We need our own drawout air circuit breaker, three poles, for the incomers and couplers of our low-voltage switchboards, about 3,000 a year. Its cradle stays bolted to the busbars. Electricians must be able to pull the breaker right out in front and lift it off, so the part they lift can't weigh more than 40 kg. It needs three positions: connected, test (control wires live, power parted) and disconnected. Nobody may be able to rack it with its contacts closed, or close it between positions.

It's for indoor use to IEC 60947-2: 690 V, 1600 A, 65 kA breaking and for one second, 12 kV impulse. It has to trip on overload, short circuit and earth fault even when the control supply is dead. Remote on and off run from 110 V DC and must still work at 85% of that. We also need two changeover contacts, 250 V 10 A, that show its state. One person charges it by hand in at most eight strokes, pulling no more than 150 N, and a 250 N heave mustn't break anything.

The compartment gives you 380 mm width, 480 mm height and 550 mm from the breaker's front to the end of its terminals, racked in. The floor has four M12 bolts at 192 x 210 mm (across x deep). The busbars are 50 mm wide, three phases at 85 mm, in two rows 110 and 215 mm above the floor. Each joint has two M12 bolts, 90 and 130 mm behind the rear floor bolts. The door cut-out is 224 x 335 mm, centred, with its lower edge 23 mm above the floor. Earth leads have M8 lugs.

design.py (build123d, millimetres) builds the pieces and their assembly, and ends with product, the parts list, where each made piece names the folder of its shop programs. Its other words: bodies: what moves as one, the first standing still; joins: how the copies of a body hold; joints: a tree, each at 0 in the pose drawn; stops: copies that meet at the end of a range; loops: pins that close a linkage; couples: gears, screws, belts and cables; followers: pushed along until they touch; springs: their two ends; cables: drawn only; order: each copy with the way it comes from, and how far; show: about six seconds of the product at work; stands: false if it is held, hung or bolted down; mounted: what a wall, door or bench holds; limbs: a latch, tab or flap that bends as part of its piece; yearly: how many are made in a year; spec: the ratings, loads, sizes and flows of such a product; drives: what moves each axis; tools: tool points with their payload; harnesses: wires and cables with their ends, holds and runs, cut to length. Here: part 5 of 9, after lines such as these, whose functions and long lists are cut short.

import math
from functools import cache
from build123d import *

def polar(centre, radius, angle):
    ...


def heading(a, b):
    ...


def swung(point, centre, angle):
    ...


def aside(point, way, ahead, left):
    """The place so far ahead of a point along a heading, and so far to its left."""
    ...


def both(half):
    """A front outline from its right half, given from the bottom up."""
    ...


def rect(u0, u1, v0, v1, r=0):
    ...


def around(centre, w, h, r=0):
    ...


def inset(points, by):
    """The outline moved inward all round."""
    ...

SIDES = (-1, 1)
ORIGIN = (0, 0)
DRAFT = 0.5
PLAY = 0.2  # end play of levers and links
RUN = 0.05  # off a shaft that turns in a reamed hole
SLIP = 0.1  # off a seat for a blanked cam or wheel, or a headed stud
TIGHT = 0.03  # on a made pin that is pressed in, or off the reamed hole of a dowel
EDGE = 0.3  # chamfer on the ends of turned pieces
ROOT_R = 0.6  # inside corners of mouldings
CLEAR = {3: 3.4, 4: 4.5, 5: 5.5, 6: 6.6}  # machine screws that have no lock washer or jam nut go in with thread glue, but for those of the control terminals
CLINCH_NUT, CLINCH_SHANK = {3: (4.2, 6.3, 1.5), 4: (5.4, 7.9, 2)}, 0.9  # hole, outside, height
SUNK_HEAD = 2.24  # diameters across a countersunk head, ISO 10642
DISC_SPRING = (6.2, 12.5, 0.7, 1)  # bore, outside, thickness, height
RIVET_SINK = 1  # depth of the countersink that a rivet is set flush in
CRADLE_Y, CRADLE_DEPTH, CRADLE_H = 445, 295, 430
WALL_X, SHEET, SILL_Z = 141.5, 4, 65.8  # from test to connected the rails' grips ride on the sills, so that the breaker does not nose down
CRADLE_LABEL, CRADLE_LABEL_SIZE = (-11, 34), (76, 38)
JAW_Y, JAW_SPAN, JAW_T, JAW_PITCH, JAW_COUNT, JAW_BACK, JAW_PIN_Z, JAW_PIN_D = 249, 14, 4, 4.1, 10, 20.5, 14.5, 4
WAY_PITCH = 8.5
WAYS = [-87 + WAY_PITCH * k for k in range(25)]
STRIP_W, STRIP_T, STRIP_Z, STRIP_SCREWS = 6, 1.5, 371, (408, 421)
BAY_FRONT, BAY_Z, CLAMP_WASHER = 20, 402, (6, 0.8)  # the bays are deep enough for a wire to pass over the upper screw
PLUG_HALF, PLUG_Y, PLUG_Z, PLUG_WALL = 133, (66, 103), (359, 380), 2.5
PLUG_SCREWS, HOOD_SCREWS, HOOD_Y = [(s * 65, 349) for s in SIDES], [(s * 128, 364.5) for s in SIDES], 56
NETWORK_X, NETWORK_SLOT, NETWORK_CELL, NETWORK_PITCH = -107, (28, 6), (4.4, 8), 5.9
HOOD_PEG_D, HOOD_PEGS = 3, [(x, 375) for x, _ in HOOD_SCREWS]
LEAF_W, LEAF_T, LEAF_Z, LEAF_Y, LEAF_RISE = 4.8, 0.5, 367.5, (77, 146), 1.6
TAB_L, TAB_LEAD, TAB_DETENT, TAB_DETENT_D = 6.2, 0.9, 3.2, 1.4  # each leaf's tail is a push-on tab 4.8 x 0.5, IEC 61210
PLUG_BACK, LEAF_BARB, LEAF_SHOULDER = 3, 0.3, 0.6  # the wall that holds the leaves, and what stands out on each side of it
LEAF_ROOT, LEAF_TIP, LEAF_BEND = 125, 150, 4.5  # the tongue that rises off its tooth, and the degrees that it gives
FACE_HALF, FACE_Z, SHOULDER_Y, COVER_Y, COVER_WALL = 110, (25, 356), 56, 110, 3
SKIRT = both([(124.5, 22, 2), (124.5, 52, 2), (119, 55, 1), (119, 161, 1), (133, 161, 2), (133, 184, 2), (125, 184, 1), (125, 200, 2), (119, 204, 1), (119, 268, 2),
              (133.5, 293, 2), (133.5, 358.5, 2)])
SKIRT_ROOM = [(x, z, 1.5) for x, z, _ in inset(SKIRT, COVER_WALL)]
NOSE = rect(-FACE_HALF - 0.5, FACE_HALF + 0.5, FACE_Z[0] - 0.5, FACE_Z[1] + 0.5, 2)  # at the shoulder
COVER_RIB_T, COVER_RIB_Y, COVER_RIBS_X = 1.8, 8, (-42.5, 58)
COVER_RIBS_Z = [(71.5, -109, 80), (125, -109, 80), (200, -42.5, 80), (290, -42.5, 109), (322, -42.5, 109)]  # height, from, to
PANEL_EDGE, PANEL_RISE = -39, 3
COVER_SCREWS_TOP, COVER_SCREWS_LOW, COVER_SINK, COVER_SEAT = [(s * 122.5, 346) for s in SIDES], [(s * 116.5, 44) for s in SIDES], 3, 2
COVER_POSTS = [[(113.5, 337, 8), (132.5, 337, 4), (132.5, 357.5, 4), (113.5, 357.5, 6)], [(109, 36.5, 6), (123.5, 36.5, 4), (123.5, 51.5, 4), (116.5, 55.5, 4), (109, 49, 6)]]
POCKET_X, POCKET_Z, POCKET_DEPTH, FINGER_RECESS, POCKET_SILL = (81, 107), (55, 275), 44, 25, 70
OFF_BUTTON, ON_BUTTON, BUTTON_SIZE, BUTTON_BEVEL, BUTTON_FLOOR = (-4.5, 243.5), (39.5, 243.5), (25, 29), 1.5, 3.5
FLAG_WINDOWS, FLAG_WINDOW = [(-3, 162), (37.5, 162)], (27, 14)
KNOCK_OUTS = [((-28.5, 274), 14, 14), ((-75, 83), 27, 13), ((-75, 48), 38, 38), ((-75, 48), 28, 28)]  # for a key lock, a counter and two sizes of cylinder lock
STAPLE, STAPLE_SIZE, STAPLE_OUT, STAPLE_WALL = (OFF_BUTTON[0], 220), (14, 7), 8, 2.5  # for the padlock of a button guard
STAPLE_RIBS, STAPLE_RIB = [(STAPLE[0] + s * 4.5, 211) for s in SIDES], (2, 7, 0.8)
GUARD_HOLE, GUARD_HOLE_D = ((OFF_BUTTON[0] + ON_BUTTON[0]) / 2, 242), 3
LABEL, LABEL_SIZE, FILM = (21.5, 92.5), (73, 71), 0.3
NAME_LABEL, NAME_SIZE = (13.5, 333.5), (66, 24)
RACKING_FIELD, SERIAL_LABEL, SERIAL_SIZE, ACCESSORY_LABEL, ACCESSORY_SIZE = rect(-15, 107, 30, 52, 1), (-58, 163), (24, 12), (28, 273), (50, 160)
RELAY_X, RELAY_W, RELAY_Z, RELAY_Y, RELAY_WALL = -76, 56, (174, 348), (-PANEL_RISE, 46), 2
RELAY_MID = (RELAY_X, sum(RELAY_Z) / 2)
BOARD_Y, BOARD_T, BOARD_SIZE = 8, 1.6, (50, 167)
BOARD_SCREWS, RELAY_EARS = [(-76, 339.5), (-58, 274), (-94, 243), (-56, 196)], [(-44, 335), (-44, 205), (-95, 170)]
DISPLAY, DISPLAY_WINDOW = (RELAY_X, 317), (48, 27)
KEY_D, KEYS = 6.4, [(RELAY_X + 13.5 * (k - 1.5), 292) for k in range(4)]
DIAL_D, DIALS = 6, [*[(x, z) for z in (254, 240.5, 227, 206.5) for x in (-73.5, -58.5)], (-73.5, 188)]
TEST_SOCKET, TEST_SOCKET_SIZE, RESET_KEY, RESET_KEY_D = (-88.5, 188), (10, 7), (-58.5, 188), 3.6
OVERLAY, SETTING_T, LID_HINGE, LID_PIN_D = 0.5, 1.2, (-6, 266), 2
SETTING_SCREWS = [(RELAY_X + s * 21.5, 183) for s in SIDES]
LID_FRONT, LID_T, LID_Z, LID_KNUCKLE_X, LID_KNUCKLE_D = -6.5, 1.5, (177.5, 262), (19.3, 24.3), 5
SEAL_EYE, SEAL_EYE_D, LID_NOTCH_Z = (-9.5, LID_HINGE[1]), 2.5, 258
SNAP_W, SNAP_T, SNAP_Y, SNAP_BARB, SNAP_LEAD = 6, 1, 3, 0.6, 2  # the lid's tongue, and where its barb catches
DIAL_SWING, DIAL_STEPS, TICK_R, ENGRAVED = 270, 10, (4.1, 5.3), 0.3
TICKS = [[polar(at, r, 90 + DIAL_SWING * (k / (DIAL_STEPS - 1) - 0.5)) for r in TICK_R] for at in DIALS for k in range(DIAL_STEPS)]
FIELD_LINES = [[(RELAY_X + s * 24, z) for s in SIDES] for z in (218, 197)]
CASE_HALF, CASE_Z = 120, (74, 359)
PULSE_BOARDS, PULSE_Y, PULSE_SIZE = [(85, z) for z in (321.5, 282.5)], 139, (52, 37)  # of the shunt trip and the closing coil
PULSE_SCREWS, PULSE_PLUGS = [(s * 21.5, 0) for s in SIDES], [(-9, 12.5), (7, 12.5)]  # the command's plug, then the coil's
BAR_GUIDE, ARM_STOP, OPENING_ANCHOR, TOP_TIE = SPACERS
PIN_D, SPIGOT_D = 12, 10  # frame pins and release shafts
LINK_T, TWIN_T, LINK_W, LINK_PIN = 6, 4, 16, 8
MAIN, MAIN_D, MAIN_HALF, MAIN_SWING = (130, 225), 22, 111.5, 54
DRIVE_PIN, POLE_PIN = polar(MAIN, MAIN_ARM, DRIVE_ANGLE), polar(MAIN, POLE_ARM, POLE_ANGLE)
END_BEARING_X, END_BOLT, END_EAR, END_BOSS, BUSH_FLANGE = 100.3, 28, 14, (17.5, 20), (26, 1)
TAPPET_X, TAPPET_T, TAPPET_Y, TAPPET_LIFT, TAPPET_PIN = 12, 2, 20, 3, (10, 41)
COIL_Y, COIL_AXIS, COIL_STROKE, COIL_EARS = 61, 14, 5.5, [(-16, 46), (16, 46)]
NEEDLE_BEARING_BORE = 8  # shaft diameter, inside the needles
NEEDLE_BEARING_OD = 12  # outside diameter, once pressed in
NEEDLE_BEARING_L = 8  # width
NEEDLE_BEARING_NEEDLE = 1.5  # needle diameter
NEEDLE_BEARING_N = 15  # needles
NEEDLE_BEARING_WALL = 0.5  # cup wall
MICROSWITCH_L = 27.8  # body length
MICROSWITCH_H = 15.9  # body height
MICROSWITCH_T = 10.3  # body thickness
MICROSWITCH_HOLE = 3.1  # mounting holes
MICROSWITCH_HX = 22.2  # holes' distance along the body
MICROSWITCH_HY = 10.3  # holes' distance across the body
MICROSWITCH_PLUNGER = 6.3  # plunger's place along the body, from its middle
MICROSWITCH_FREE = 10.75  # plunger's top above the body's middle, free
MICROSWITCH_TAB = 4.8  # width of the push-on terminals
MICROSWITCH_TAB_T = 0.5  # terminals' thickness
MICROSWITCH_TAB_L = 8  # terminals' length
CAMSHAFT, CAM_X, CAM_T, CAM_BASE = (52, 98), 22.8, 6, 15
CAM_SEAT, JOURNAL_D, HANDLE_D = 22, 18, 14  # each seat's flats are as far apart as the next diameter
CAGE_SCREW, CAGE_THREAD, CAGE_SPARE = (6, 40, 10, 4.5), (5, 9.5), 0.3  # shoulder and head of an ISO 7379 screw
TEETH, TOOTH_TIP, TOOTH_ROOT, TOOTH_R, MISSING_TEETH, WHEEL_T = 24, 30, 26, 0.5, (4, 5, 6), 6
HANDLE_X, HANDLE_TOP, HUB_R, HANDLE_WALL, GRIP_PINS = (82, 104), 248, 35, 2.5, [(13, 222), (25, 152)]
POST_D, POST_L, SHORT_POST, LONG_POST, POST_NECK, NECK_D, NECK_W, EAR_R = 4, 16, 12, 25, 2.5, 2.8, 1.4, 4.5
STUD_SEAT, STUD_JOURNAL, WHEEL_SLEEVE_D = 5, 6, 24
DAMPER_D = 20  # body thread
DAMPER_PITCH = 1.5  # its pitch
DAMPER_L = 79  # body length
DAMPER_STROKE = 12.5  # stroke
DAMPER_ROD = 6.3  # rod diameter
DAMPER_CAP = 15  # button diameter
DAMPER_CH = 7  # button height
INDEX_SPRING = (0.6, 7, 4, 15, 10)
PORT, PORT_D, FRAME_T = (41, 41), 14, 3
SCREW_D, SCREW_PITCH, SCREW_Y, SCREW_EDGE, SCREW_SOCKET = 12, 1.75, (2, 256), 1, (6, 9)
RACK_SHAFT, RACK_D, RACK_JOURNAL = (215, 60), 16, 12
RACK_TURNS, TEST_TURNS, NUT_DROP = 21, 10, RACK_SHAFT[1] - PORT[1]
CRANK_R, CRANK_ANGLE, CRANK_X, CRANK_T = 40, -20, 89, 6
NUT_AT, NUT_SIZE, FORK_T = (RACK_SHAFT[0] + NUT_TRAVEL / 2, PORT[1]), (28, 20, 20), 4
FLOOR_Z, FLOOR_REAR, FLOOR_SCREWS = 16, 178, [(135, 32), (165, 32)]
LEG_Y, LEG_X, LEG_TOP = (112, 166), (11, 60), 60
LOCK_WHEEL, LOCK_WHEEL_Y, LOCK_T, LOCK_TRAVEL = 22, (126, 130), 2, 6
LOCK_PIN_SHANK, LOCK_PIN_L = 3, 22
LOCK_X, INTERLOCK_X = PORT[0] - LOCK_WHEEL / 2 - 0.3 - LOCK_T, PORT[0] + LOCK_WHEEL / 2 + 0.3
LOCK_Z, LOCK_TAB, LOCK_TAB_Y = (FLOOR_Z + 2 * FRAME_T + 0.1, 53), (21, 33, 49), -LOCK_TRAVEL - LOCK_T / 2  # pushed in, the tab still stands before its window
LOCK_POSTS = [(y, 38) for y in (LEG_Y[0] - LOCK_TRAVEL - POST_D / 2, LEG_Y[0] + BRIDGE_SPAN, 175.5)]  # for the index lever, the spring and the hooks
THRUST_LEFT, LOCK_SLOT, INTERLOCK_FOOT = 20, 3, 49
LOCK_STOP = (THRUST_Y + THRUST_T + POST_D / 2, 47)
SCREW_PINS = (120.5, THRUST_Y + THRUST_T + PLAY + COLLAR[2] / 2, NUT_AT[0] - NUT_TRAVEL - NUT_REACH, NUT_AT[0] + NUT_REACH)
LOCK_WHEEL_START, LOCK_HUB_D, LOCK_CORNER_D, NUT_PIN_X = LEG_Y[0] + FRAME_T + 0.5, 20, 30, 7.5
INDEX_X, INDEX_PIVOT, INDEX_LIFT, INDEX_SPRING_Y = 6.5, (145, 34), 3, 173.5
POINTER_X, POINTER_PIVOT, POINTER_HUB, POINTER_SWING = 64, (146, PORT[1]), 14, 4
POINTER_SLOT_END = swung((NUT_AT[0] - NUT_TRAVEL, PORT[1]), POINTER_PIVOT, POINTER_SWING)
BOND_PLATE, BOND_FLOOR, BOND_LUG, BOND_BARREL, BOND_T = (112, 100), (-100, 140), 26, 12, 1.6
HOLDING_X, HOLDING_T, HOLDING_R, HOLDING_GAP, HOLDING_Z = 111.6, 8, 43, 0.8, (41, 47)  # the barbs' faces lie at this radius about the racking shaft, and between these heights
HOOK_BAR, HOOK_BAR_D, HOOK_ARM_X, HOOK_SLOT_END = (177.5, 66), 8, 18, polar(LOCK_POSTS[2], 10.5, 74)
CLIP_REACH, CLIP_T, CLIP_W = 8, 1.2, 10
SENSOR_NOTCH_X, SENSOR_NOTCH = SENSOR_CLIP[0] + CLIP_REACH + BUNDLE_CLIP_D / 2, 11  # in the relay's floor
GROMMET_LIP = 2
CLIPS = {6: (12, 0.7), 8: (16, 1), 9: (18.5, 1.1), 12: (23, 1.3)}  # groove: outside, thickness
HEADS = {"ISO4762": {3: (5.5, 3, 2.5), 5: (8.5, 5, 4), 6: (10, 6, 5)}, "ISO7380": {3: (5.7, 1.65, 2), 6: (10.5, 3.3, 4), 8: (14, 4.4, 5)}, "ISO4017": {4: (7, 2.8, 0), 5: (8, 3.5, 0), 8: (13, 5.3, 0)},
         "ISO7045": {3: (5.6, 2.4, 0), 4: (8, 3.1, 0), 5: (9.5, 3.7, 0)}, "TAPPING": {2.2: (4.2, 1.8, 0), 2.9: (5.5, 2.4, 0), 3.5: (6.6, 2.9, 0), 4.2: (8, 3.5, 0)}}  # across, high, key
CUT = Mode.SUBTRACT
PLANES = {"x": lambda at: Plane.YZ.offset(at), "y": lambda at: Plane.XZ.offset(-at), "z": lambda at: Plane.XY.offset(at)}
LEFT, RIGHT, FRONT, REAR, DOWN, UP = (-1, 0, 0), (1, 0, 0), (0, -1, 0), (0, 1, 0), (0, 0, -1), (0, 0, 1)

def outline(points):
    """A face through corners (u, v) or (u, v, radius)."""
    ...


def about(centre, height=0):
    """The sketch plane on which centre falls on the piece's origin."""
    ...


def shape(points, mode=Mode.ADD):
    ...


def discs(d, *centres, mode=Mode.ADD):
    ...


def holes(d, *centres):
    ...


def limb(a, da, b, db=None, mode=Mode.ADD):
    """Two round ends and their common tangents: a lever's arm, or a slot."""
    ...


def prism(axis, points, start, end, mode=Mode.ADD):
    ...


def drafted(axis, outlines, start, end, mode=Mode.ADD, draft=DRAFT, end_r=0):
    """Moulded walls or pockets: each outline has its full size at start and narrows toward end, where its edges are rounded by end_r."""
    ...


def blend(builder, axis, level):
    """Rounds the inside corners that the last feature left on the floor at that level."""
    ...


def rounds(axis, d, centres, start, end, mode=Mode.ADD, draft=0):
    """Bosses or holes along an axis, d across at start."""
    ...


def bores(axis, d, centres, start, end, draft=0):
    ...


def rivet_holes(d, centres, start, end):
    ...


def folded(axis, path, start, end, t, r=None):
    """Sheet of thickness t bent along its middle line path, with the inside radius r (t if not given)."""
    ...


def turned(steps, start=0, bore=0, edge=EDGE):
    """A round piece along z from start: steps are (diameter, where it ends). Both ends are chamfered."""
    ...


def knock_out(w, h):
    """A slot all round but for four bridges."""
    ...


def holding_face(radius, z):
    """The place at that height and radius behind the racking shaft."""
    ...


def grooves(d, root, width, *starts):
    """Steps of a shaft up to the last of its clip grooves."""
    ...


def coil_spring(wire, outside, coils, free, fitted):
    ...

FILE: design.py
def make_lock_wheel():
    """Takes the screw's thrust; the lock plate and the interlock bar each stop its square flange."""
    start = LOCK_WHEEL_START
    with BuildPart() as wheel:
        turned([(LOCK_HUB_D, LOCK_WHEEL_Y[0] - start), (LOCK_CORNER_D, LOCK_WHEEL_Y[1] - start)], bore=SCREW_D + 0.1)
        Box(LOCK_WHEEL, LOCK_WHEEL, 60, mode=Mode.INTERSECT)
        bores("y", 4, [(0, SCREW_PINS[0] - start)], -12, 12)
    return wheel.part


def make_racking_nut():
    with BuildPart() as nut:
        Box(*NUT_SIZE)
        bores("y", SCREW_D, [ORIGIN], -NUT_SIZE[1] / 2, NUT_SIZE[1] / 2)
        for s in SIDES:
            bores("x", 6 - TIGHT, [ORIGIN], s * NUT_SIZE[0] / 2, s * NUT_PIN_X)
    return nut.part


def make_racking_shaft():
    with BuildPart() as shaft:
        turned([(RACK_JOURNAL - RUN, PLAY - CASE_HALF), (RACK_D, CASE_HALF - PLAY), (RACK_JOURNAL - RUN, CASE_HALF + SHEET)], -CASE_HALF - SHEET)
    return shaft.part


@cache
def make_racking_fork():
    with BuildPart() as fork:
        with BuildSketch():
            discs(25, ORIGIN)
            shape([(0, -12), (NUT_DROP - 1, -16, 10), (31, -12, 3), (31, 12, 3), (NUT_DROP - 1, 16, 10), (0, 12)])
            limb((NUT_DROP - 1, 0), 6 + PLAY, (40, 0), mode=CUT)
            holes(RACK_D + PLAY, ORIGIN)
        extrude(amount=FORK_T)
    return fork.part


@cache
def make_racking_crank():
    with BuildPart() as crank:
        with BuildSketch():
            limb(ORIGIN, 25, (CRANK_R, 0), 22)
            holes(RACK_D + PLAY, ORIGIN)
            holes(12 - TIGHT, (CRANK_R, 0))
        extrude(amount=CRANK_T)
    return crank.part


@cache
def make_holding_hook():
    """Swings on the racking shaft. At connected its barb holds the breaker against a fault's push, which so passes by the racking drive; the face is square to the pull, so that it cannot lift."""
    low, high = HOLDING_Z
    tip, root = holding_face(HOLDING_R, low), holding_face(HOLDING_R, high + 2)
    with BuildPart() as hook:
        with BuildSketch(about(RACK_SHAFT)):
            limb(RACK_SHAFT, 26, HOOK_BAR, HOOK_BAR_D + 6)
            shape([polar(RACK_SHAFT, 12, -90), (*root, 1.5), (*tip, 0.5), (tip[0] + 11, low, 2), (tip[0] + 17, 60, 8), polar(RACK_SHAFT, 12, 90)])
            holes(RACK_D + PLAY, RACK_SHAFT)
            holes(HOOK_BAR_D - TIGHT, HOOK_BAR)
        extrude(amount=HOLDING_T)
    return hook.part


def make_hook_bar():
    with BuildPart() as bar:
        turned([(HOOK_BAR_D, HOLDING_X + HOLDING_T)], -HOLDING_X - HOLDING_T)
    return bar.part


def make_hook_arm():
    """The lock plate's post runs in its slot: pushed in, the plate lifts both hooks, and it cannot come out until they are down."""
    post = LOCK_POSTS[2]
    way = heading(post, HOOK_SLOT_END)
    with BuildPart() as arm:
        with BuildSketch(about(HOOK_BAR)):
            shape([(*aside(post, way, -3, 5.4), 1), (*aside(post, way, -3, -6), 1), (*aside(post, way, 16, -6), 10), (HOOK_BAR[0] + 6, HOOK_BAR[1]), (HOOK_BAR[0] - 2, HOOK_BAR[1]),
                   (*aside(post, way, 14, 5.4), 10)])
            discs(HOOK_BAR_D + 6, HOOK_BAR)
            limb(polar(post, -6, way), POST_D + PLAY, HOOK_SLOT_END, mode=CUT)
            holes(HOOK_BAR_D + PLAY, HOOK_BAR)
        extrude(amount=FRAME_T)
    return arm.part


def make_position_pointer():
    """The nut's pin runs in its slanted slot and lifts the tip from disconnected through test to connected."""
    tip = polar(POINTER_PIVOT, POINTER_PIVOT[0] - 3, 180 + POINTER_SWING / 2)
    with BuildPart() as pointer:
        with BuildSketch(about(POINTER_PIVOT)):
            limb(POINTER_PIVOT, POINTER_HUB, tip, 4)
            limb(POINTER_PIVOT, 13, POINTER_SLOT_END, 12)
            limb(POINTER_SLOT_END, 13, NUT_AT)
            limb(POINTER_SLOT_END, 6.2, NUT_AT, mode=CUT)
        extrude(amount=3)
        rounds("z", 11, [ORIGIN], 3, WHEEL_T, draft=1)
        bores("z", 6.1, [ORIGIN], 0, WHEEL_T)
    return pointer.part


def make_lock_plate():
    """Pushed in, its notch frees the lock wheel. Its web stays in the cover's window all the way."""
    (z0, z1), (n0, n1), (tip, low, high) = LOCK_Z, [y - LOCK_TRAVEL for y in LOCK_WHEEL_Y], LOCK_TAB
    with BuildPart() as plate:
        with BuildSketch(Plane.YZ):
            shape([(4, low), (14, low), (18, 29), (108, 29, 2), (114, z0, 2), (180, z0, 2), (180, z1, 2), (n1 + 1, z1), (n1 + 1, 30.5, 1), (n0 - 1, 30.5, 1), (n0 - 1, z1),
                   (105, z1, 2), (100.5, 36, 2), (20, 36, 2), (14, high, 2), (4, high)])
            holes(POST_D, *LOCK_POSTS[1:], LOCK_STOP)
        extrude(amount=LOCK_T)
        folded("z", [(LOCK_T / 2, 5), (LOCK_T / 2, LOCK_TAB_Y), (tip - LOCK_X, LOCK_TAB_Y)], low, high, LOCK_T, 1.5 * LOCK_T)
        rivet_holes(LOCK_PIN_SHANK, [LOCK_POSTS[0], TAPPET_PIN], LOCK_T, 0)
    return plate.part


def make_lock_pin():
    """From its shoulder; the shank is set flush in the lock plate."""
    with BuildPart() as pin:
        turned([(LOCK_PIN_SHANK, 0), (POST_D, LOCK_PIN_L)], -LOCK_T, edge=0)
        chamfer(pin.edges().sort_by(Axis.Z)[-1], EDGE)
        rounds("z", LOCK_PIN_SHANK + 2 * RIVET_SINK, [ORIGIN], -LOCK_T, RIVET_SINK - LOCK_T, draft=45)
    return pin.part


def make_index_lever():
    """Between positions the nut's pin holds its tooth up before the lock pin; at disconnected, test and connected a notch lets the lock plate out."""
    (pin_y, pin_z), low, apex = LOCK_POSTS[0], FLOOR_Z + FRAME_T + INDEX_SPRING[4], PORT[1] - 3 * math.sqrt(2)
    tooth = (pin_y + LOCK_TRAVEL - POST_D / 2 - 0.5, pin_z - POST_D / 2 - 0.5)
    notches = []
    for turns in (0, TEST_TURNS, RACK_TURNS):
        y = NUT_AT[0] - turns * SCREW_PITCH
        land = swung((y, PORT[1] - 3), INDEX_PIVOT, INDEX_LIFT)[1]
        notches += [(y + land - apex, land, 1), (y, apex, 1), (y - land + apex, land, 1)]
    with BuildPart() as lever:
        with BuildSketch(about(INDEX_PIVOT)):
            tail = notches[0][0] + 3
            shape([(pin_y, low, 2), (tail, low, 3), (tail, notches[0][1], 1), *notches, (LEG_Y[1], low + 9, 20), (tooth[0] + 22, low + 9, 20), (tooth[0], low + 4.5, 0.5), tooth, (pin_y, tooth[1], 1)])
            shape(around((INDEX_SPRING_Y, low), 4, 10, 1))
            discs(13, INDEX_PIVOT)
            holes(STUD_JOURNAL, INDEX_PIVOT)
        extrude(amount=FRAME_T)
    return lever.part


def make_index_spring():
    return coil_spring(*INDEX_SPRING)


def make_interlock_bar():
    """Hangs on the main shaft: with the contacts closed its foot stands beside the lock wheel, in the thrust block's slot."""
    guide, lifted = math.dist(DRIVE_PIN, BAR_GUIDE), math.dist(swung(DRIVE_PIN, MAIN, -MAIN_SWING), BAR_GUIDE)
    with BuildPart() as bar:
        with BuildSketch():
            discs(15, ORIGIN)
            shape([(0, -5), (22, -9, 10), (guide - 24, -9), (guide - 12, -11, 4), (lifted + 10, -11, 3), (lifted + 16, -5.5, 3), (guide + INTERLOCK_FOOT, -5.5, 2), (guide + INTERLOCK_FOOT, 11, 3),
                   (guide - 12, 11, 4), (guide - 24, 5), (42, 1, 10), (22, 1, 10), (0, 5)])
            limb((guide - 1, 0), PIN_D + PLAY, (lifted + 1, 0), mode=CUT)
            holes(LINK_PIN + PLAY, ORIGIN)
        extrude(amount=LOCK_T)
    return bar.part


# ---------------------------------------------------------------- cover, relay and control plug


def cover_openings():
    """Where the walls are open to the rear: under the control plug, behind both ends of the handle's pocket, round the handle's drum and behind the staple."""
    (p0, p1), (q0, q1), top = POCKET_X, POCKET_Z, FACE_Z[1]
    with BuildPart() as openings:
        drafted("y", [rect(-118, 118, top - 6, top + 10)], COVER_Y, SHOULDER_Y + COVER_WALL)
        drafted("y", [rect(p0 - 4, p1 + 0.2, *ends) for ends in ((q0 - 5, POCKET_SILL + 1), (HANDLE_TOP + 3, q1 + 5))], POCKET_DEPTH, FINGER_RECESS + COVER_WALL)
        rounds("x", 2 * HUB_R + 3, [CAMSHAFT], p0 - 3, p0 + 1)
        drafted("y", [around(STAPLE, STAPLE_SIZE[0] - 2 * STAPLE_WALL, STAPLE_SIZE[1] + 1)], COVER_WALL, STAPLE_WALL - STAPLE_OUT, draft=1)
    return openings.part


def nose_room():
    """The inside of the cover's nose, between its ribs, the handle's pocket and the buttons' collars."""
    w, floor, t = COVER_WALL, COVER_WALL - PANEL_RISE, COVER_RIB_T / 2
    ribs = [*[rect(x - t, x + t, *FACE_Z) for x in COVER_RIBS_X], *[rect(x0, x1, z - t, z + t) for z, x0, x1 in COVER_RIBS_Z]]
    with BuildPart() as room:
        drafted("y", [[(x, z, 1.5) for x, z, _ in inset(NOSE, w)]], SHOULDER_Y + w, floor)
        prism("y", rect(COVER_RIBS_X[0], FACE_HALF, *FACE_Z), floor, w, CUT)
        drafted("y", ribs, floor, COVER_RIB_Y, CUT, 1)
        drafted("y", [rect(POCKET_X[0] - 2.5, FACE_HALF + w, POCKET_Z[0] - w, POCKET_Z[1] + w, w)], w, POCKET_DEPTH, CUT)
        drafted("y", [around(at, BUTTON_SIZE[0] + 4, BUTTON_SIZE[1] + 4, 4) for at in (OFF_BUTTON, ON_BUTTON)], w, 10, CUT)
        fillet([edge for face in room.faces().filter_by(Axis.Y).filter_by_position(Axis.Y, floor - 1, w + 1) for edge in face.edges()], ROOT_R)
    return room.part


def racking_windows(mode=Mode.ADD):
    """For the lock plate's tab, the crank handle and the position pointer."""
    shape(rect(LOCK_TAB[0] - 0.5, LOCK_X + LOCK_T + 0.5, LOCK_TAB[1] - 0.5, LOCK_TAB[2] + 0.5, 0.5), mode)
    discs(PORT_D, PORT, mode=mode)
    shape(around((POINTER_X + 1.5, PORT[1]), 7, 16, 0.5), mode)


def make_front_cover():
    w, buttons = COVER_WALL, [around(at, *BUTTON_SIZE, 2.5) for at in (OFF_BUTTON, ON_BUTTON)]
    with BuildPart() as cover:
        drafted("y", [SKIRT], COVER_Y, SHOULDER_Y, end_r=1)
        drafted("y", [NOSE], SHOULDER_Y, -PANEL_RISE)
        blend(cover, "y", SHOULDER_Y)
        # the raised panel, and the bevels round the face
        prism("z", [(PANEL_EDGE - PANEL_RISE, -PANEL_RISE), (PANEL_EDGE, 0), (FACE_HALF - 1, 0), (FACE_HALF + 2, 3), (FACE_HALF + 2, -PANEL_RISE)], 0, 400, CUT)
        prism("z", [(PANEL_RISE - FACE_HALF, -PANEL_RISE), (-FACE_HALF - 2, 2), (-FACE_HALF - 2, -PANEL_RISE)], 0, 400, CUT)
        for s, z in zip(SIDES, FACE_Z):
            prism("x", [(-PANEL_RISE, z - 2 * s), (0, z + s), (-PANEL_RISE, z + s)], -FACE_HALF, FACE_HALF, CUT)
        drafted("y", [SKIRT_ROOM], COVER_Y, SHOULDER_Y + w, CUT, end_r=ROOT_R)
        add(nose_room(), mode=CUT)
        # the staple, and two ribs that keep its padlock off the face
        drafted("y", [around(STAPLE, *STAPLE_SIZE, 1)], 0, -STAPLE_OUT, draft=1)
        drafted("y", [around(at, *STAPLE_RIB) for at in STAPLE_RIBS], 0, -STAPLE_OUT / 2, draft=2)
        # the handle's pocket, with a finger recess over the grip and a notch round the drum
        drafted("y", [rect(*POCKET_X, *POCKET_Z, 1)], 0, FINGER_RECESS, CUT)
        drafted("y", [rect(*POCKET_X, POCKET_SILL, HANDLE_TOP + 3)], 0, POCKET_DEPTH + 1, CUT)
        add(cover_openings(), mode=CUT)
        # buttons, flags, relay and racking port
        drafted("y", buttons, 10, BUTTON_BEVEL + 0.5, CUT)
        drafted("y", buttons, 0, BUTTON_BEVEL, CUT, 45)
        drafted("y", [around(at, *FLAG_WINDOW, 1) for at in FLAG_WINDOWS], BUTTON_BEVEL, w, CUT, 5)
        drafted("y", [inset(around(at, *FLAG_WINDOW, 1), -BUTTON_BEVEL) for at in FLAG_WINDOWS], 0, BUTTON_BEVEL, CUT, 45)
        drafted("y", [around(RELAY_MID, RELAY_W, RELAY_Z[1] - RELAY_Z[0], 1)], w, -PANEL_RISE, CUT)
        with BuildSketch(PLANES["y"](0)):
            racking_windows()
            discs(GUARD_HOLE_D, GUARD_HOLE)  # for a button guard
            for button in buttons:
                shape(inset(button, BUTTON_BEVEL))
        extrude(amount=-w, mode=CUT)
        # knock-outs, each with a centre for the drill; label fields
        for at, *size in KNOCK_OUTS:
            extrude(PLANES["y"](w) * Pos(*at) * knock_out(*size), amount=w + PANEL_RISE, dir=FRONT, mode=CUT)
        for at, *_ in KNOCK_OUTS[:3]:
            face = -PANEL_RISE * (at[0] < PANEL_EDGE)
            bores("y", 2.5, [at], face, face + 0.8, 45)
        with BuildSketch(PLANES["y"](0)):
            shape(inset(around(LABEL, *LABEL_SIZE, 1), -FILM))
            shape(RACKING_FIELD)
        extrude(amount=-FILM, mode=CUT)
        # a hollow post under each screw
        posts = [[(s * x, z, r) for x, z, r in post] for post in COVER_POSTS for s in SIDES]
        drafted("y", posts, SHOULDER_Y + w, COVER_Y)
        drafted("y", [inset(post, 2.5) for post in posts], COVER_Y, SHOULDER_Y + COVER_SINK + COVER_SEAT, CUT, end_r=ROOT_R)
        for d, screws in ((14, COVER_SCREWS_TOP), (10.5, COVER_SCREWS_LOW)):
            bores("y", d, screws, SHOULDER_Y, SHOULDER_Y + COVER_SINK, 2)
            bores("y", CLEAR[5], screws, SHOULDER_Y, SHOULDER_Y + COVER_SINK + COVER_SEAT)
    return cover.part


def film_label(size):
    with BuildPart() as label:
        with BuildSketch():
            RectangleRounded(*size, 1)
        extrude(amount=FILM)
    return label.part


def make_rating_label():
    return film_label(LABEL_SIZE)


def make_name_label():
    return film_label(NAME_SIZE)


def make_serial_label():
    return film_label(SERIAL_SIZE)


def make_accessory_label():
    return film_label(ACCESSORY_SIZE)


def make_cradle_label():
    return film_label(CRADLE_LABEL_SIZE)


def make_racking_label():
    with BuildPart() as label:
        with BuildSketch(about(PORT)):
            shape(inset(RACKING_FIELD, FILM))
            racking_windows(CUT)
        extrude(amount=FILM)
    return label.part

def snap_slot():
    """Narrows along the arc on which the lid's tongue swings in."""
    with BuildPart() as slot:
        drafted("y", [rect(RELAY_X - SNAP_W / 2 - 0.5, RELAY_X + SNAP_W / 2 + 0.5, LID_Z[0] - SLIP, LID_Z[0] + SNAP_T + SNAP_BARB)], SNAP_Y, RELAY_Y[0], draft=-6)
    return slot.part


def lead_notch():
    """In the relay's floor, open to the rear, so that the sensors' plugs need no threading."""
    notch = both([(SENSOR_NOTCH / 2, -SENSOR_NOTCH, 4), (SENSOR_NOTCH / 2 + 0.5, 0)])
    with BuildPart() as room:
        prism("z", [(SENSOR_NOTCH_X + u, RELAY_Y[1] + v, *r) for u, v, *r in notch], RELAY_Z[0] - RELAY_WALL, RELAY_Z[0] + 2 * RELAY_WALL)
    return room.part


def relay_moulding():
    (y0, y1), w, height = RELAY_Y, RELAY_WALL, RELAY_Z[1] - RELAY_Z[0]
    with BuildPart() as case:
        drafted("y", [around(RELAY_MID, RELAY_W + 0.2, height + 0.2, 1.5)], y1, y0)
        drafted("y", [around(at, 9.6, 9.6, 1) for at in RELAY_EARS], y1, y1 - w)
        drafted("y", [around(RELAY_MID, RELAY_W + 0.2 - 2 * w, height + 0.2 - 2 * w, 1.2)], y1, y0 + w, CUT, end_r=ROOT_R)
        rounds("y", 6.5, BOARD_SCREWS, y0 + w, BOARD_Y, draft=DRAFT)
        blend(case, "y", y0 + w)
        rounds("y", 4.6, SETTING_SCREWS, y0 + w, SNAP_Y, draft=DRAFT)
        bores("y", 1.7, SETTING_SCREWS, y0, SNAP_Y)
        bores("y", 2.4, BOARD_SCREWS, BOARD_Y, y0 + w, DRAFT)
        bores("y", CLEAR[3], RELAY_EARS, y1 - w, y1)
        add(lead_notch(), mode=CUT)
        prism("x", [(y0 + w, RELAY_Z[0] + w), (SNAP_Y, RELAY_Z[0] + w), (SNAP_Y, LID_Z[0]), (y0 + w, LID_Z[0])], RELAY_X - SNAP_W / 2, RELAY_X + SNAP_W / 2)  # the ledge for the lid's barb
        add(snap_slot(), mode=CUT)
        with BuildSketch(PLANES["y"](y0)):
            shape(around(DISPLAY, *DISPLAY_WINDOW))
            shape(around(TEST_SOCKET, TEST_SOCKET_SIZE[0] + 0.6, TEST_SOCKET_SIZE[1] + 0.6))
            discs(KEY_D + 0.6, *KEYS)
            discs(DIAL_D + 0.6, *DIALS)
            discs(RESET_KEY_D + 0.6, RESET_KEY)
        extrude(amount=-w, mode=CUT)
        for s, (y, z) in zip(SIDES, (LID_HINGE, SEAL_EYE)):  # the lid's hinge; its right block runs on into an eye for a sealing wire
            drafted("y", [around((RELAY_X + s * 26, z), 3, 6)], y0, y - 2.5)
        fillet(case.edges().filter_by(Axis.X).group_by(Axis.Y)[0], 2)
    return case.part


def make_relay_case():
    with BuildPart() as case:
        add(relay_moulding())
        bores("x", LID_PIN_D, [LID_HINGE], RELAY_X - 30, RELAY_X + 30)
        bores("x", SEAL_EYE_D, [SEAL_EYE], RELAY_X, RELAY_X + 30)
    return case.part


def make_display_bezel():
    with BuildPart() as bezel:
        with BuildSketch(about(DISPLAY)):
            shape(rect(RELAY_X - 27, RELAY_X + 27, 285, 346.5, 1))
            shape(around(DISPLAY, *DISPLAY_WINDOW), CUT)
            holes(KEY_D + 0.6, *KEYS)
        extrude(amount=OVERLAY)
    return bezel.part


def make_setting_plate():
    """Three fields: overcurrent, earth fault, and test; ten ticks round each dial."""
    with BuildPart() as plate:
        with BuildSketch(about(RELAY_MID)):
            shape(rect(RELAY_X - 25, RELAY_X + 25, 180, 261.5, 1))
            shape(around(TEST_SOCKET, TEST_SOCKET_SIZE[0] + 0.6, TEST_SOCKET_SIZE[1] + 0.6), CUT)
            holes(DIAL_D + 0.6, *DIALS)
            holes(RESET_KEY_D + 0.6, RESET_KEY)
            holes(2.4, *SETTING_SCREWS)
        extrude(amount=SETTING_T)
        with BuildSketch(about(RELAY_MID, SETTING_T)):
            for lines in (FIELD_LINES, TICKS):
                with Locations(*[Location(a, heading(a, b)) for a, b in lines]):
                    Rectangle(math.dist(*lines[0]), ENGRAVED, align=(Align.MIN, Align.CENTER))
        extrude(amount=-ENGRAVED, mode=CUT)
    return plate.part


def lid_hollow():
    with BuildPart() as hollow:
        drafted("y", [rect(RELAY_X - 25.5, RELAY_X + 25.5, LID_Z[0] + LID_T, LID_HINGE[1], 1)], RELAY_Y[0], LID_FRONT + LID_T, draft=1, end_r=ROOT_R)
    return hollow.part


def make_relay_lid():
    """Its tongue snaps in behind a ledge in the case; the barb's 45 degree back lets go under a finger's pull of 10 N."""
    low, crest = LID_Z[0], SNAP_Y + SNAP_BARB
    with BuildPart() as lid:
        drafted("y", [rect(RELAY_X - 27, RELAY_X + 27, *LID_Z, 1.5)], RELAY_Y[0], LID_FRONT, draft=1)
        prism("y", rect(RELAY_X + LID_KNUCKLE_X[1], RELAY_X + RELAY_W / 2, LID_NOTCH_Z, LID_HINGE[1]), LID_FRONT, RELAY_Y[0], CUT)  # clears the sealing eye
        add(lid_hollow(), mode=CUT)
        for s in SIDES:
            ends = [RELAY_X + s * x for x in LID_KNUCKLE_X]
            prism("x", rect(LID_FRONT, LID_FRONT + LID_T, LID_Z[1] - 2, LID_HINGE[1]), *ends)
            rounds("x", LID_KNUCKLE_D, [LID_HINGE], *ends)
        bores("x", LID_PIN_D + PLAY, [LID_HINGE], RELAY_X - 30, RELAY_X + 30)
        bores("y", 5, SETTING_SCREWS, LID_FRONT, LID_FRONT + LID_T)  # clear their heads
        drafted("y", [around((RELAY_X, LID_Z[0] + 2), 12, 2)], LID_FRONT, LID_FRONT - 2, draft=2)  # finger lip
        prism("x", [(RELAY_Y[0], low), (SNAP_Y, low), (crest, low - SNAP_BARB), (crest + SNAP_LEAD, low + PLAY), (crest + SNAP_LEAD, low + SNAP_T - SLIP), (RELAY_Y[0], low + SNAP_T)],
              RELAY_X - SNAP_W / 2, RELAY_X + SNAP_W / 2)
    return lid.part


@cache
def make_pulse_board():
    """Gives its coil the full voltage for 0.1 s, and then a chopped holding current for as long as the command stands: the plunger stays in, and the coil cool."""
    with BuildPart() as board:
        with BuildSketch():
            RectangleRounded(*PULSE_SIZE, 1)
            holes(3.2, *PULSE_SCREWS)
        extrude(amount=BOARD_T)
    return board.part


def make_relay_board():
    """The laminate alone. Its back carries the rectifiers, the 110 V converter, the 24 V store, the integrators, the controller, the firing transistor and five plugs"""
    with BuildPart() as board:
        with BuildSketch(about(RELAY_MID)):
            shape(around(RELAY_MID, *BOARD_SIZE, 1))
            holes(3.2, *BOARD_SCREWS)
        extrude(amount=BOARD_T)
    return board.part


def make_keypad():
    with BuildPart() as pad:
        with BuildSketch():
            RectangleRounded(BOARD_SIZE[0], 11, 1)
        extrude(amount=1.5)
        keys = [(x - RELAY_X, 0) for x, _ in KEYS]
        rounds("z", 9, keys, 1.5, BOARD_Y - RELAY_Y[0] - RELAY_WALL, draft=1)
        rounds("z", KEY_D + 0.2, keys, 1.5, BOARD_Y - RELAY_Y[0] + 2, draft=1)
        fillet(pad.edges().group_by(Axis.Z)[-1], 1)
        bores("z", 7, keys, 0, 3, 10)  # the dome over each pair of pads
    return pad.part


def make_reset_key():
    """Clears the trip indication."""
    with BuildPart() as key:
        rounds("z", 8.5, [ORIGIN], 0, BOARD_Y - RELAY_Y[0] - RELAY_WALL, draft=1)
        rounds("z", RESET_KEY_D + 0.4, [ORIGIN], 0, BOARD_Y - RELAY_Y[0] + SETTING_T + 0.5, draft=1)
        fillet(key.edges().group_by(Axis.Z)[-1], 0.5)
        bores("z", 6.5, [ORIGIN], 0, 3, 10)
    return key.part


def make_plug_block():
    """The breaker's half of the control contacts: a comb whose teeth enter the terminal block. Five small cells take the plug of a network module."""
    (y0, y1), (z0, z1) = PLUG_Y, PLUG_Z
    low, high = z0 + PLUG_WALL, z1 - PLUG_WALL
    cells = [around((NETWORK_X + NETWORK_PITCH * (k - 2), low + NETWORK_CELL[1] / 2), *NETWORK_CELL, 1) for k in range(5)]
    with BuildPart() as plug:
        drafted("y", [rect(-PLUG_HALF, PLUG_HALF, z0, z1, 1)], y1, y0)
        drafted("y", [around((NETWORK_X, high - NETWORK_SLOT[1] / 2), *NETWORK_SLOT, 1), *cells, *[rect(x - 3.4, x + 3.4, low, high, 1) for x in WAYS]], y0, y1 - PLUG_BACK, CUT, end_r=ROOT_R)
        drafted("y", [rect(s * 122.7, s * 130.5, low, high, 1) for s in SIDES], y1, y0 + PLUG_WALL, CUT)
        drafted("y", [around(at, 6.4, 7.4, 1) for at in HOOD_SCREWS], y0 + PLUG_WALL, y0 + 9)
        rounds("y", HOOD_PEG_D, HOOD_PEGS, y0, y0 - 1.5, draft=2)
        drafted("y", [rect(x - 2.7, x + 2.7, LEAF_Z - 4, LEAF_Z) for x in WAYS], y1, LEAF_TIP)
        drafted("y", [rect(x - 7, x + 7, z - 7, z0 + 1) for x, z in PLUG_SCREWS], y1, y1 - 3)
        rounds("y", 12, PLUG_SCREWS, y1, COVER_Y, draft=1)
        bores("y", CLEAR[5], PLUG_SCREWS, y1 - 3, COVER_Y)
        bores("y", 2.4, HOOD_SCREWS, y0 + 9, y0, DRAFT)
        with BuildSketch(PLANES["y"](y1)):
            for x in WAYS:
                shape(rect(x - LEAF_W / 2, x + LEAF_W / 2, LEAF_Z, LEAF_Z + LEAF_T))
        extrude(amount=PLUG_BACK, mode=CUT)
    return plug.part


@cache
def make_plug_leaf():
    """The crest stands higher than its terminal strip, which presses it down with 1.8 N. Barbs and a shoulder hold it in the plug's rear wall."""
    low, high = LEAF_T / 2, STRIP_Z + LEAF_RISE - LEAF_Z - LEAF_T / 2
    half, barb, shoulder = LEAF_W / 2, PLUG_Y[1] - PLUG_BACK - SLIP, PLUG_Y[1]
    with BuildPart() as leaf:
        folded("x", [(LEAF_Y[0], low), (LEAF_ROOT, low), (LEAF_Y[1], high), (LEAF_TIP, high - 2)], -half, half, LEAF_T, 1.5)
        prism("z", both([(half, barb - 3), (half + LEAF_BARB, barb)]), 0, LEAF_T)
        prism("z", both([(half + LEAF_SHOULDER, shoulder), (half + LEAF_SHOULDER, shoulder + 3)]), 0, LEAF_T)
        chamfer(leaf.edges().filter_by(Axis.Z).group_by(Axis.Y)[0], TAB_LEAD)
        bores("z", TAB_DETENT_D, [(0, LEAF_Y[0] + TAB_DETENT)], 0, LEAF_T)
    return leaf.part


def hood_hollow():
    """A bay for each way, open below."""
    z0, z1 = PLUG_Z
    with BuildPart() as hollow:
        drafted("y", [rect(11 - PLUG_HALF, PLUG_HALF - 11, z0 - 2, z1 - 2, 1)], PLUG_Y[0], HOOD_Y + 2, draft=1, end_r=ROOT_R)
        drafted("y", [around((x - WAY_PITCH / 2, z1 - 5), 1.4, 8) for x in WAYS], HOOD_Y + 2, PLUG_Y[0] - 0.5, CUT, 1)
    return hollow.part


def make_plug_hood():
    """Clear, over the wires where they turn down into the breaker; a screw and a peg sit in a niche at each end."""
    y1, (z0, z1) = PLUG_Y[0], PLUG_Z
    with BuildPart() as hood:
        drafted("y", [rect(-PLUG_HALF, PLUG_HALF, z0, z1, 1)], y1, HOOD_Y, draft=1)
        add(hood_hollow(), mode=CUT)
        drafted("y", [around((x + math.copysign(2, x), (z0 + z1) / 2), 12, 17.5, 1) for x, _ in HOOD_SCREWS], HOOD_Y, y1 - 2, CUT, 1, ROOT_R)
        bores("y", CLEAR[3], HOOD_SCREWS, y1 - 2, y1)
        bores("y", HOOD_PEG_D + PLAY, HOOD_PEGS, y1 - 2, y1)
    return hood.part


# ---------------------------------------------------------------- bought parts


@cache
def make_screw(kind, d, length):
    """From the face under the head; the shank points down."""
    across, high, key = HEADS[kind][d]
    with BuildPart() as screw:
        if kind == "ISO4017":
            with BuildSketch():
                RegularPolygon(across / 2, 6, major_radius=False)
            extrude(amount=high)
        else:
            Cylinder(across / 2, high, align=(Align.CENTER, Align.CENTER, Align.MIN))
            fillet(screw.edges().sort_by(Axis.Z)[-1], 0.5 if kind == "ISO4762" else 0.65 * high)
            with BuildSketch(Plane.XY.offset(high)):
                if key:
                    RegularPolygon(key / 2, 6, major_radius=False)
                else:
                    Rectangle(0.8 * d, 0.2 * d)
                    Rectangle(0.2 * d, 0.8 * d)
            extrude(amount=-0.55 * high, mode=CUT)
        Cylinder(d / 2, length, align=(Align.CENTER, Align.CENTER, Align.MAX))
    return screw.part


@cache
def make_sunk_screw(d, length, key):
    """From the top of its head; the shank points down."""
    with BuildPart() as screw:
        Cylinder(d / 2, length, align=(Align.CENTER, Align.CENTER, Align.MAX))
        rounds("z", SUNK_HEAD * d, [ORIGIN], 0, (1 - SUNK_HEAD) * d / 2, draft=45)
        with BuildSketch():
            RegularPolygon(key / 2, 6, major_radius=False)
        extrude(amount=-0.4 * d, mode=CUT)
    return screw.part


def make_cage_screw():
    """From the end of its shoulder; the thread points down."""
    shoulder, length, across, high = CAGE_SCREW
    with BuildPart() as screw:
        turned([(CAGE_THREAD[0], 0), (shoulder, length), (across, length + high)], -CAGE_THREAD[1])
        with BuildSketch(Plane.XY.offset(length + high)):
            RegularPolygon(shoulder / 4, 6, major_radius=False)
        extrude(amount=-0.55 * high, mode=CUT)
    return screw.part


@cache
def make_nut(d, across, high):
    with BuildPart() as nut:
        with BuildSketch():
            RegularPolygon(across / 2, 6, major_radius=False)
            holes(d, ORIGIN)
        extrude(amount=high)
    return nut.part


@cache
def make_clinch_nut(d):
    shank, outside, high = CLINCH_NUT[d]
    with BuildPart() as nut:
        turned([(shank, 0), (outside, high)], -CLINCH_SHANK, d, 0)
    return nut.part


@cache
def make_ring(bore, outside, length):
    """A washer, an insert, a standoff, a spring pin or, without a bore, a dowel."""
    with BuildPart() as ring:
        turned([(outside, length)], bore=bore, edge=0 if bore else EDGE)
    return ring.part


def make_rod(d, length):
    """Threaded rod, from z = 0 down."""
    with BuildPart() as rod:
        turned([(d, 0)], -length)
    return rod.part


@cache
def make_clip(groove):
    outside, t = CLIPS[groove]
    with BuildPart() as clip:
        with BuildSketch():
            discs(outside, ORIGIN)
            holes(groove, ORIGIN)
            shape(rect(0, outside, -0.4 * groove, 0.4 * groove), CUT)
        extrude(amount=t)
    return clip.part


@cache
def make_ring_lug():
    with BuildPart() as lug:
        with BuildSketch():
            limb(ORIGIN, 15, (BOND_LUG - 8, 0), 10)
            holes(6.5, ORIGIN)
        extrude(amount=BOND_T)
        rounds("x", BOND_BARREL, [(0, BOND_BARREL / 2 + SLIP)], BOND_LUG - BOND_BARREL, BOND_LUG)
    return lug.part


@cache
def make_terminal_screw():
    """From the face under its captive square washer."""
    across, t = CLAMP_WASHER
    with BuildPart() as screw:
        Box(across, across, t, align=(Align.CENTER, Align.CENTER, Align.MIN))
        add(Pos(Z=t) * make_screw("ISO7045", 3, 6))
    return screw.part


@cache
def make_spring_post(length):
    with BuildPart() as post:
        turned([*grooves(POST_D, NECK_D, NECK_W, length - POST_NECK - NECK_W / 2), (POST_D, length)])
    return post.part


@cache
def make_flanged_bush():
    with BuildPart() as bush:
        turned([(JOURNAL_D + 2, 0), BUSH_FLANGE], -11, JOURNAL_D, 0)
    return bush.part


def make_damper_body():
    high = (Align.CENTER, Align.CENTER, Align.MAX)
    with BuildPart() as body:
        Cylinder(DAMPER_D / 2 - DAMPER_PITCH, DAMPER_L, align=high)
        with Locations((0, 0, -3)):
            Cylinder(DAMPER_D / 2, DAMPER_L - 3 - 0.4 * DAMPER_D, align=high)
        with Locations((0, 0.37 * DAMPER_D + 5, 0.3 * DAMPER_D - DAMPER_L), (0, -0.37 * DAMPER_D - 5, 0.3 * DAMPER_D - DAMPER_L)):
            Box(DAMPER_D, 10, DAMPER_D, align=high, mode=Mode.SUBTRACT)  # spanner flats
        Cylinder(DAMPER_ROD / 2 + 0.1, DAMPER_STROKE + 2 * DAMPER_ROD + 2, align=high, mode=Mode.SUBTRACT)
    return body.part


def make_damper_rod():
    with BuildPart() as rod:
        with Locations((0, 0, -2 * DAMPER_ROD)):
            Cylinder(DAMPER_ROD / 2, DAMPER_STROKE + 3 + 2 * DAMPER_ROD, align=(Align.CENTER, Align.CENTER, Align.MIN))
        with Locations((0, 0, DAMPER_STROKE + 3)):
            Cylinder(DAMPER_CAP / 2, DAMPER_CH, align=(Align.CENTER, Align.CENTER, Align.MIN))
        chamfer(rod.edges().group_by(Axis.Z)[-1], 0.3 * DAMPER_CH)
    return rod.part


@cache
def make_collar(bore, outside, width, pin):
    with BuildPart() as collar:
        turned([(outside, width / 2)], -width / 2, bore + RUN)
        bores("y", pin, [ORIGIN], -outside, outside)
    return collar.part


@cache
def make_disc_spring():
    bore, outside, t, high = DISC_SPRING
    with BuildPart() as disc:
        revolve(Plane.XZ * outline([(outside / 2, 0), (outside / 2, t), (bore / 2, high), (bore / 2, high - t)]), Axis.Z)
    return disc.part


@cache
def make_lead_clip(d):
    """A nylon band round leads that run along y; its two legs point along x to the screw."""
    r, bend, screw = (d + CLIP_T) / 2, 1 + CLIP_T / 2, d / 2 + CLIP_REACH
    axis, leg = r + CLIP_T / 2, 1.5 * CLIP_T + PLAY
    fall = math.degrees(math.asin((axis - leg - bend) / (r + bend)))
    knee = polar(ORIGIN, r + bend, fall)[0]
    with BuildPart() as clip:
        with BuildLine(Plane.XZ) as path:
            Line((screw + 5, CLIP_T / 2), (0, CLIP_T / 2))
            CenterArc((0, axis), r, -90, -270 - fall)
            CenterArc((knee, leg + bend), bend, 180 - fall, 90 + fall)
            Line((knee, leg), (screw + 5, leg))
        with BuildSketch(Plane((screw + 5, 0, CLIP_T / 2), x_dir=REAR, z_dir=LEFT)):
            Rectangle(CLIP_W, CLIP_T)
        sweep(path=path.line)
        bores("z", 4.4, [(screw, 0)], 0, 5)
        fillet(clip.edges().filter_by(Axis.Z).group_by(Axis.X)[-1], 4)
    return clip.part


@cache
def make_grommet(bore, hole, flange, lip, groove):
    """From one face of its panel, which lies below."""
    with BuildPart() as grommet:
        turned([(lip, -groove), (hole, 0), (flange, GROMMET_LIP)], -groove - GROMMET_LIP, bore, 1)
    return grommet.part


def make_needle_bearing_cup():
    with BuildPart() as cup:
        Cylinder(NEEDLE_BEARING_OD / 2, NEEDLE_BEARING_L)
        fillet(cup.edges().filter_by(GeomType.CIRCLE), 0.8 * NEEDLE_BEARING_WALL)  # drawn and rolled over
        Cylinder(NEEDLE_BEARING_OD / 2 - NEEDLE_BEARING_WALL, NEEDLE_BEARING_L - 2 * NEEDLE_BEARING_WALL, mode=Mode.SUBTRACT)
        Cylinder(NEEDLE_BEARING_BORE / 2 + 0.2 * NEEDLE_BEARING_NEEDLE, NEEDLE_BEARING_L, mode=Mode.SUBTRACT)  # the lips keep the cage in
    return Pos(0, 0, NEEDLE_BEARING_L / 2) * cup.part


def make_needle_bearing_needles():
    middle, room = (NEEDLE_BEARING_BORE + NEEDLE_BEARING_NEEDLE) / 2, NEEDLE_BEARING_L - 2 * NEEDLE_BEARING_WALL
    with BuildPart() as needles:
        Cylinder(middle + 0.25 * NEEDLE_BEARING_NEEDLE, room - 0.2)  # the cage
        Cylinder(middle - 0.2 * NEEDLE_BEARING_NEEDLE, room, mode=Mode.SUBTRACT)
        with PolarLocations(middle, NEEDLE_BEARING_N):
            Cylinder(NEEDLE_BEARING_NEEDLE / 2 - 0.01, room - 0.4 * NEEDLE_BEARING_NEEDLE - 0.6)
    return Pos(0, 0, NEEDLE_BEARING_L / 2) * needles.part


def make_microswitch_body():
    mid = MICROSWITCH_T / 2
    with BuildPart() as body:
        with Locations((0, 0, mid)):
            Box(MICROSWITCH_L, MICROSWITCH_H, MICROSWITCH_T)
        fillet(body.edges().filter_by(Axis.Z), 1)
        with Locations(*[(s * MICROSWITCH_HX / 2, -s * MICROSWITCH_HY / 2, mid) for s in (-1, 1)]):
            Cylinder(MICROSWITCH_HOLE / 2, MICROSWITCH_T, mode=Mode.SUBTRACT)
        with Locations((0, 0, MICROSWITCH_T)):
            Box(14, 8, 0.5, mode=Mode.SUBTRACT)  # the sunk field for the ratings
        with Locations(Location((MICROSWITCH_PLUNGER, MICROSWITCH_H / 2, mid), (90, 0, 0))):
            Cylinder(1.7, 12, mode=Mode.SUBTRACT)
        with Locations((-9, -MICROSWITCH_H / 2 - MICROSWITCH_TAB_L / 2 + 0.5, mid)):
            Box(MICROSWITCH_TAB_T, MICROSWITCH_TAB_L + 1, MICROSWITCH_TAB)  # common
        with Locations(*[(MICROSWITCH_L / 2 + MICROSWITCH_TAB_L / 2 - 0.5, y, mid) for y in (4.5, -1.5)]):
            Box(MICROSWITCH_TAB_L + 1, MICROSWITCH_TAB_T, MICROSWITCH_TAB)  # normally closed, normally open
        with Locations(Location((-9, -MICROSWITCH_H / 2 - MICROSWITCH_TAB_L + 3, mid), (0, 90, 0))):
            Cylinder(0.8, 3, mode=Mode.SUBTRACT)
        with Locations(Location((MICROSWITCH_L / 2 + MICROSWITCH_TAB_L - 3, 1.5, mid), (90, 0, 0))):
            Cylinder(0.8, 9, mode=Mode.SUBTRACT)
    return body.part


def make_microswitch_plunger():
    with BuildPart() as plunger:
        with Locations(Location((MICROSWITCH_PLUNGER, MICROSWITCH_FREE, MICROSWITCH_T / 2), (90, 0, 0))):
            Cylinder(1.6, 6, align=(Align.CENTER, Align.CENTER, Align.MIN))
        fillet(plunger.edges().group_by(Axis.Y)[-1], 1)
    return plunger.part


def make_display():
    with BuildPart() as display:
        Box(50, 32, BOARD_Y - RELAY_Y[0] - RELAY_WALL - PLAY, align=(Align.CENTER, Align.CENTER, Align.MIN))
        Box(DISPLAY_WINDOW[0] - 0.6, DISPLAY_WINDOW[1] - 0.6, BOARD_Y - RELAY_Y[0] - PLAY, align=(Align.CENTER, Align.CENTER, Align.MIN))
    return display.part


@cache
def make_setting_pot():
    with BuildPart() as pot:
        Box(10, 10, 6, align=(Align.CENTER, Align.CENTER, Align.MIN))
        bores("z", DIAL_D + 0.1, [ORIGIN], 2, 6)
    return pot.part


@cache
def make_setting_dial():
    top = BOARD_Y - RELAY_Y[0] + SETTING_T
    with BuildPart() as dial:
        turned([(DIAL_D, top)], 2)
        prism("z", around(ORIGIN, 0.8, 4.5), top - 1, top, CUT)
    return dial.part


def make_test_socket():
    top = BOARD_Y - RELAY_Y[0] + SETTING_T
    with BuildPart() as socket:
        Box(*TEST_SOCKET_SIZE, top, align=(Align.CENTER, Align.CENTER, Align.MIN))
        prism("z", around(ORIGIN, TEST_SOCKET_SIZE[0] - 2, TEST_SOCKET_SIZE[1] - 2), top - 7, top, CUT)
    return socket.part


# ---------------------------------------------------------------- places


def side(x, at=ORIGIN, turn=0, hand=1):
    """A piece drawn in the side view, its z along +x (hand 1) or -x."""
    return Plane((x, *at), x_dir=slanted(turn), z_dir=(hand, 0, 0)).location


def front(y, at):
    return Plane((at[0], y, at[1]), x_dir=RIGHT, z_dir=FRONT).location


def rear(y, at):
    return Plane((at[0], y, at[1]), x_dir=RIGHT, z_dir=REAR).location


def along(x, start, end):
    return Plane((x, *start), x_dir=RIGHT, z_dir=slanted(heading(start, end))).location


def hook_post(length, x, at, hand):
    """A spring post with its neck at x."""
    return side(x - hand * (length - POST_NECK), at, hand=hand) * make_spring_post(length)


def outward(x, points):
    """On the left side and then on the right."""
    return [side(s * x, at, hand=s) for s in SIDES for at in points]


def inward(x, points):
    return [side(s * x, at, hand=-s) for s in SIDES for at in points]


def slanted(angle):
    return (0, *polar(ORIGIN, 1, angle))


def across(x, t):
    """Where the left and the right one of two plates begin."""
    return (-x - t, x)


def clipped(seat, d):
    """A clip for a bundle d across, with its screw's hole on that seat."""
    return seat * Pos(-CLIP_REACH - d / 2, 0) * make_lead_clip(d)


def in_cradle(*points):
    return [(CRADLE_Y + y, z) for y, z in points]


def in_coils(y):
    return [coil * rear(y, (0, COIL_AXIS)) for coil in COILS]


def in_actuator(y):
    return ACTUATOR * rear(y, (0, COIL_AXIS))


def between(x, a, ra, b, rb):
    """A spring's line in the side view at x, from a to b, and shorter by ra and rb at its ends."""
    return x, polar(a, ra, heading(a, b)), polar(b, rb, heading(b, a))


CRADLE = Pos(0, CRADLE_Y, 0)
JAWS = [JAW_PITCH * (k - (JAW_COUNT - 1) / 2) - JAW_T / 2 for k in range(JAW_COUNT)]
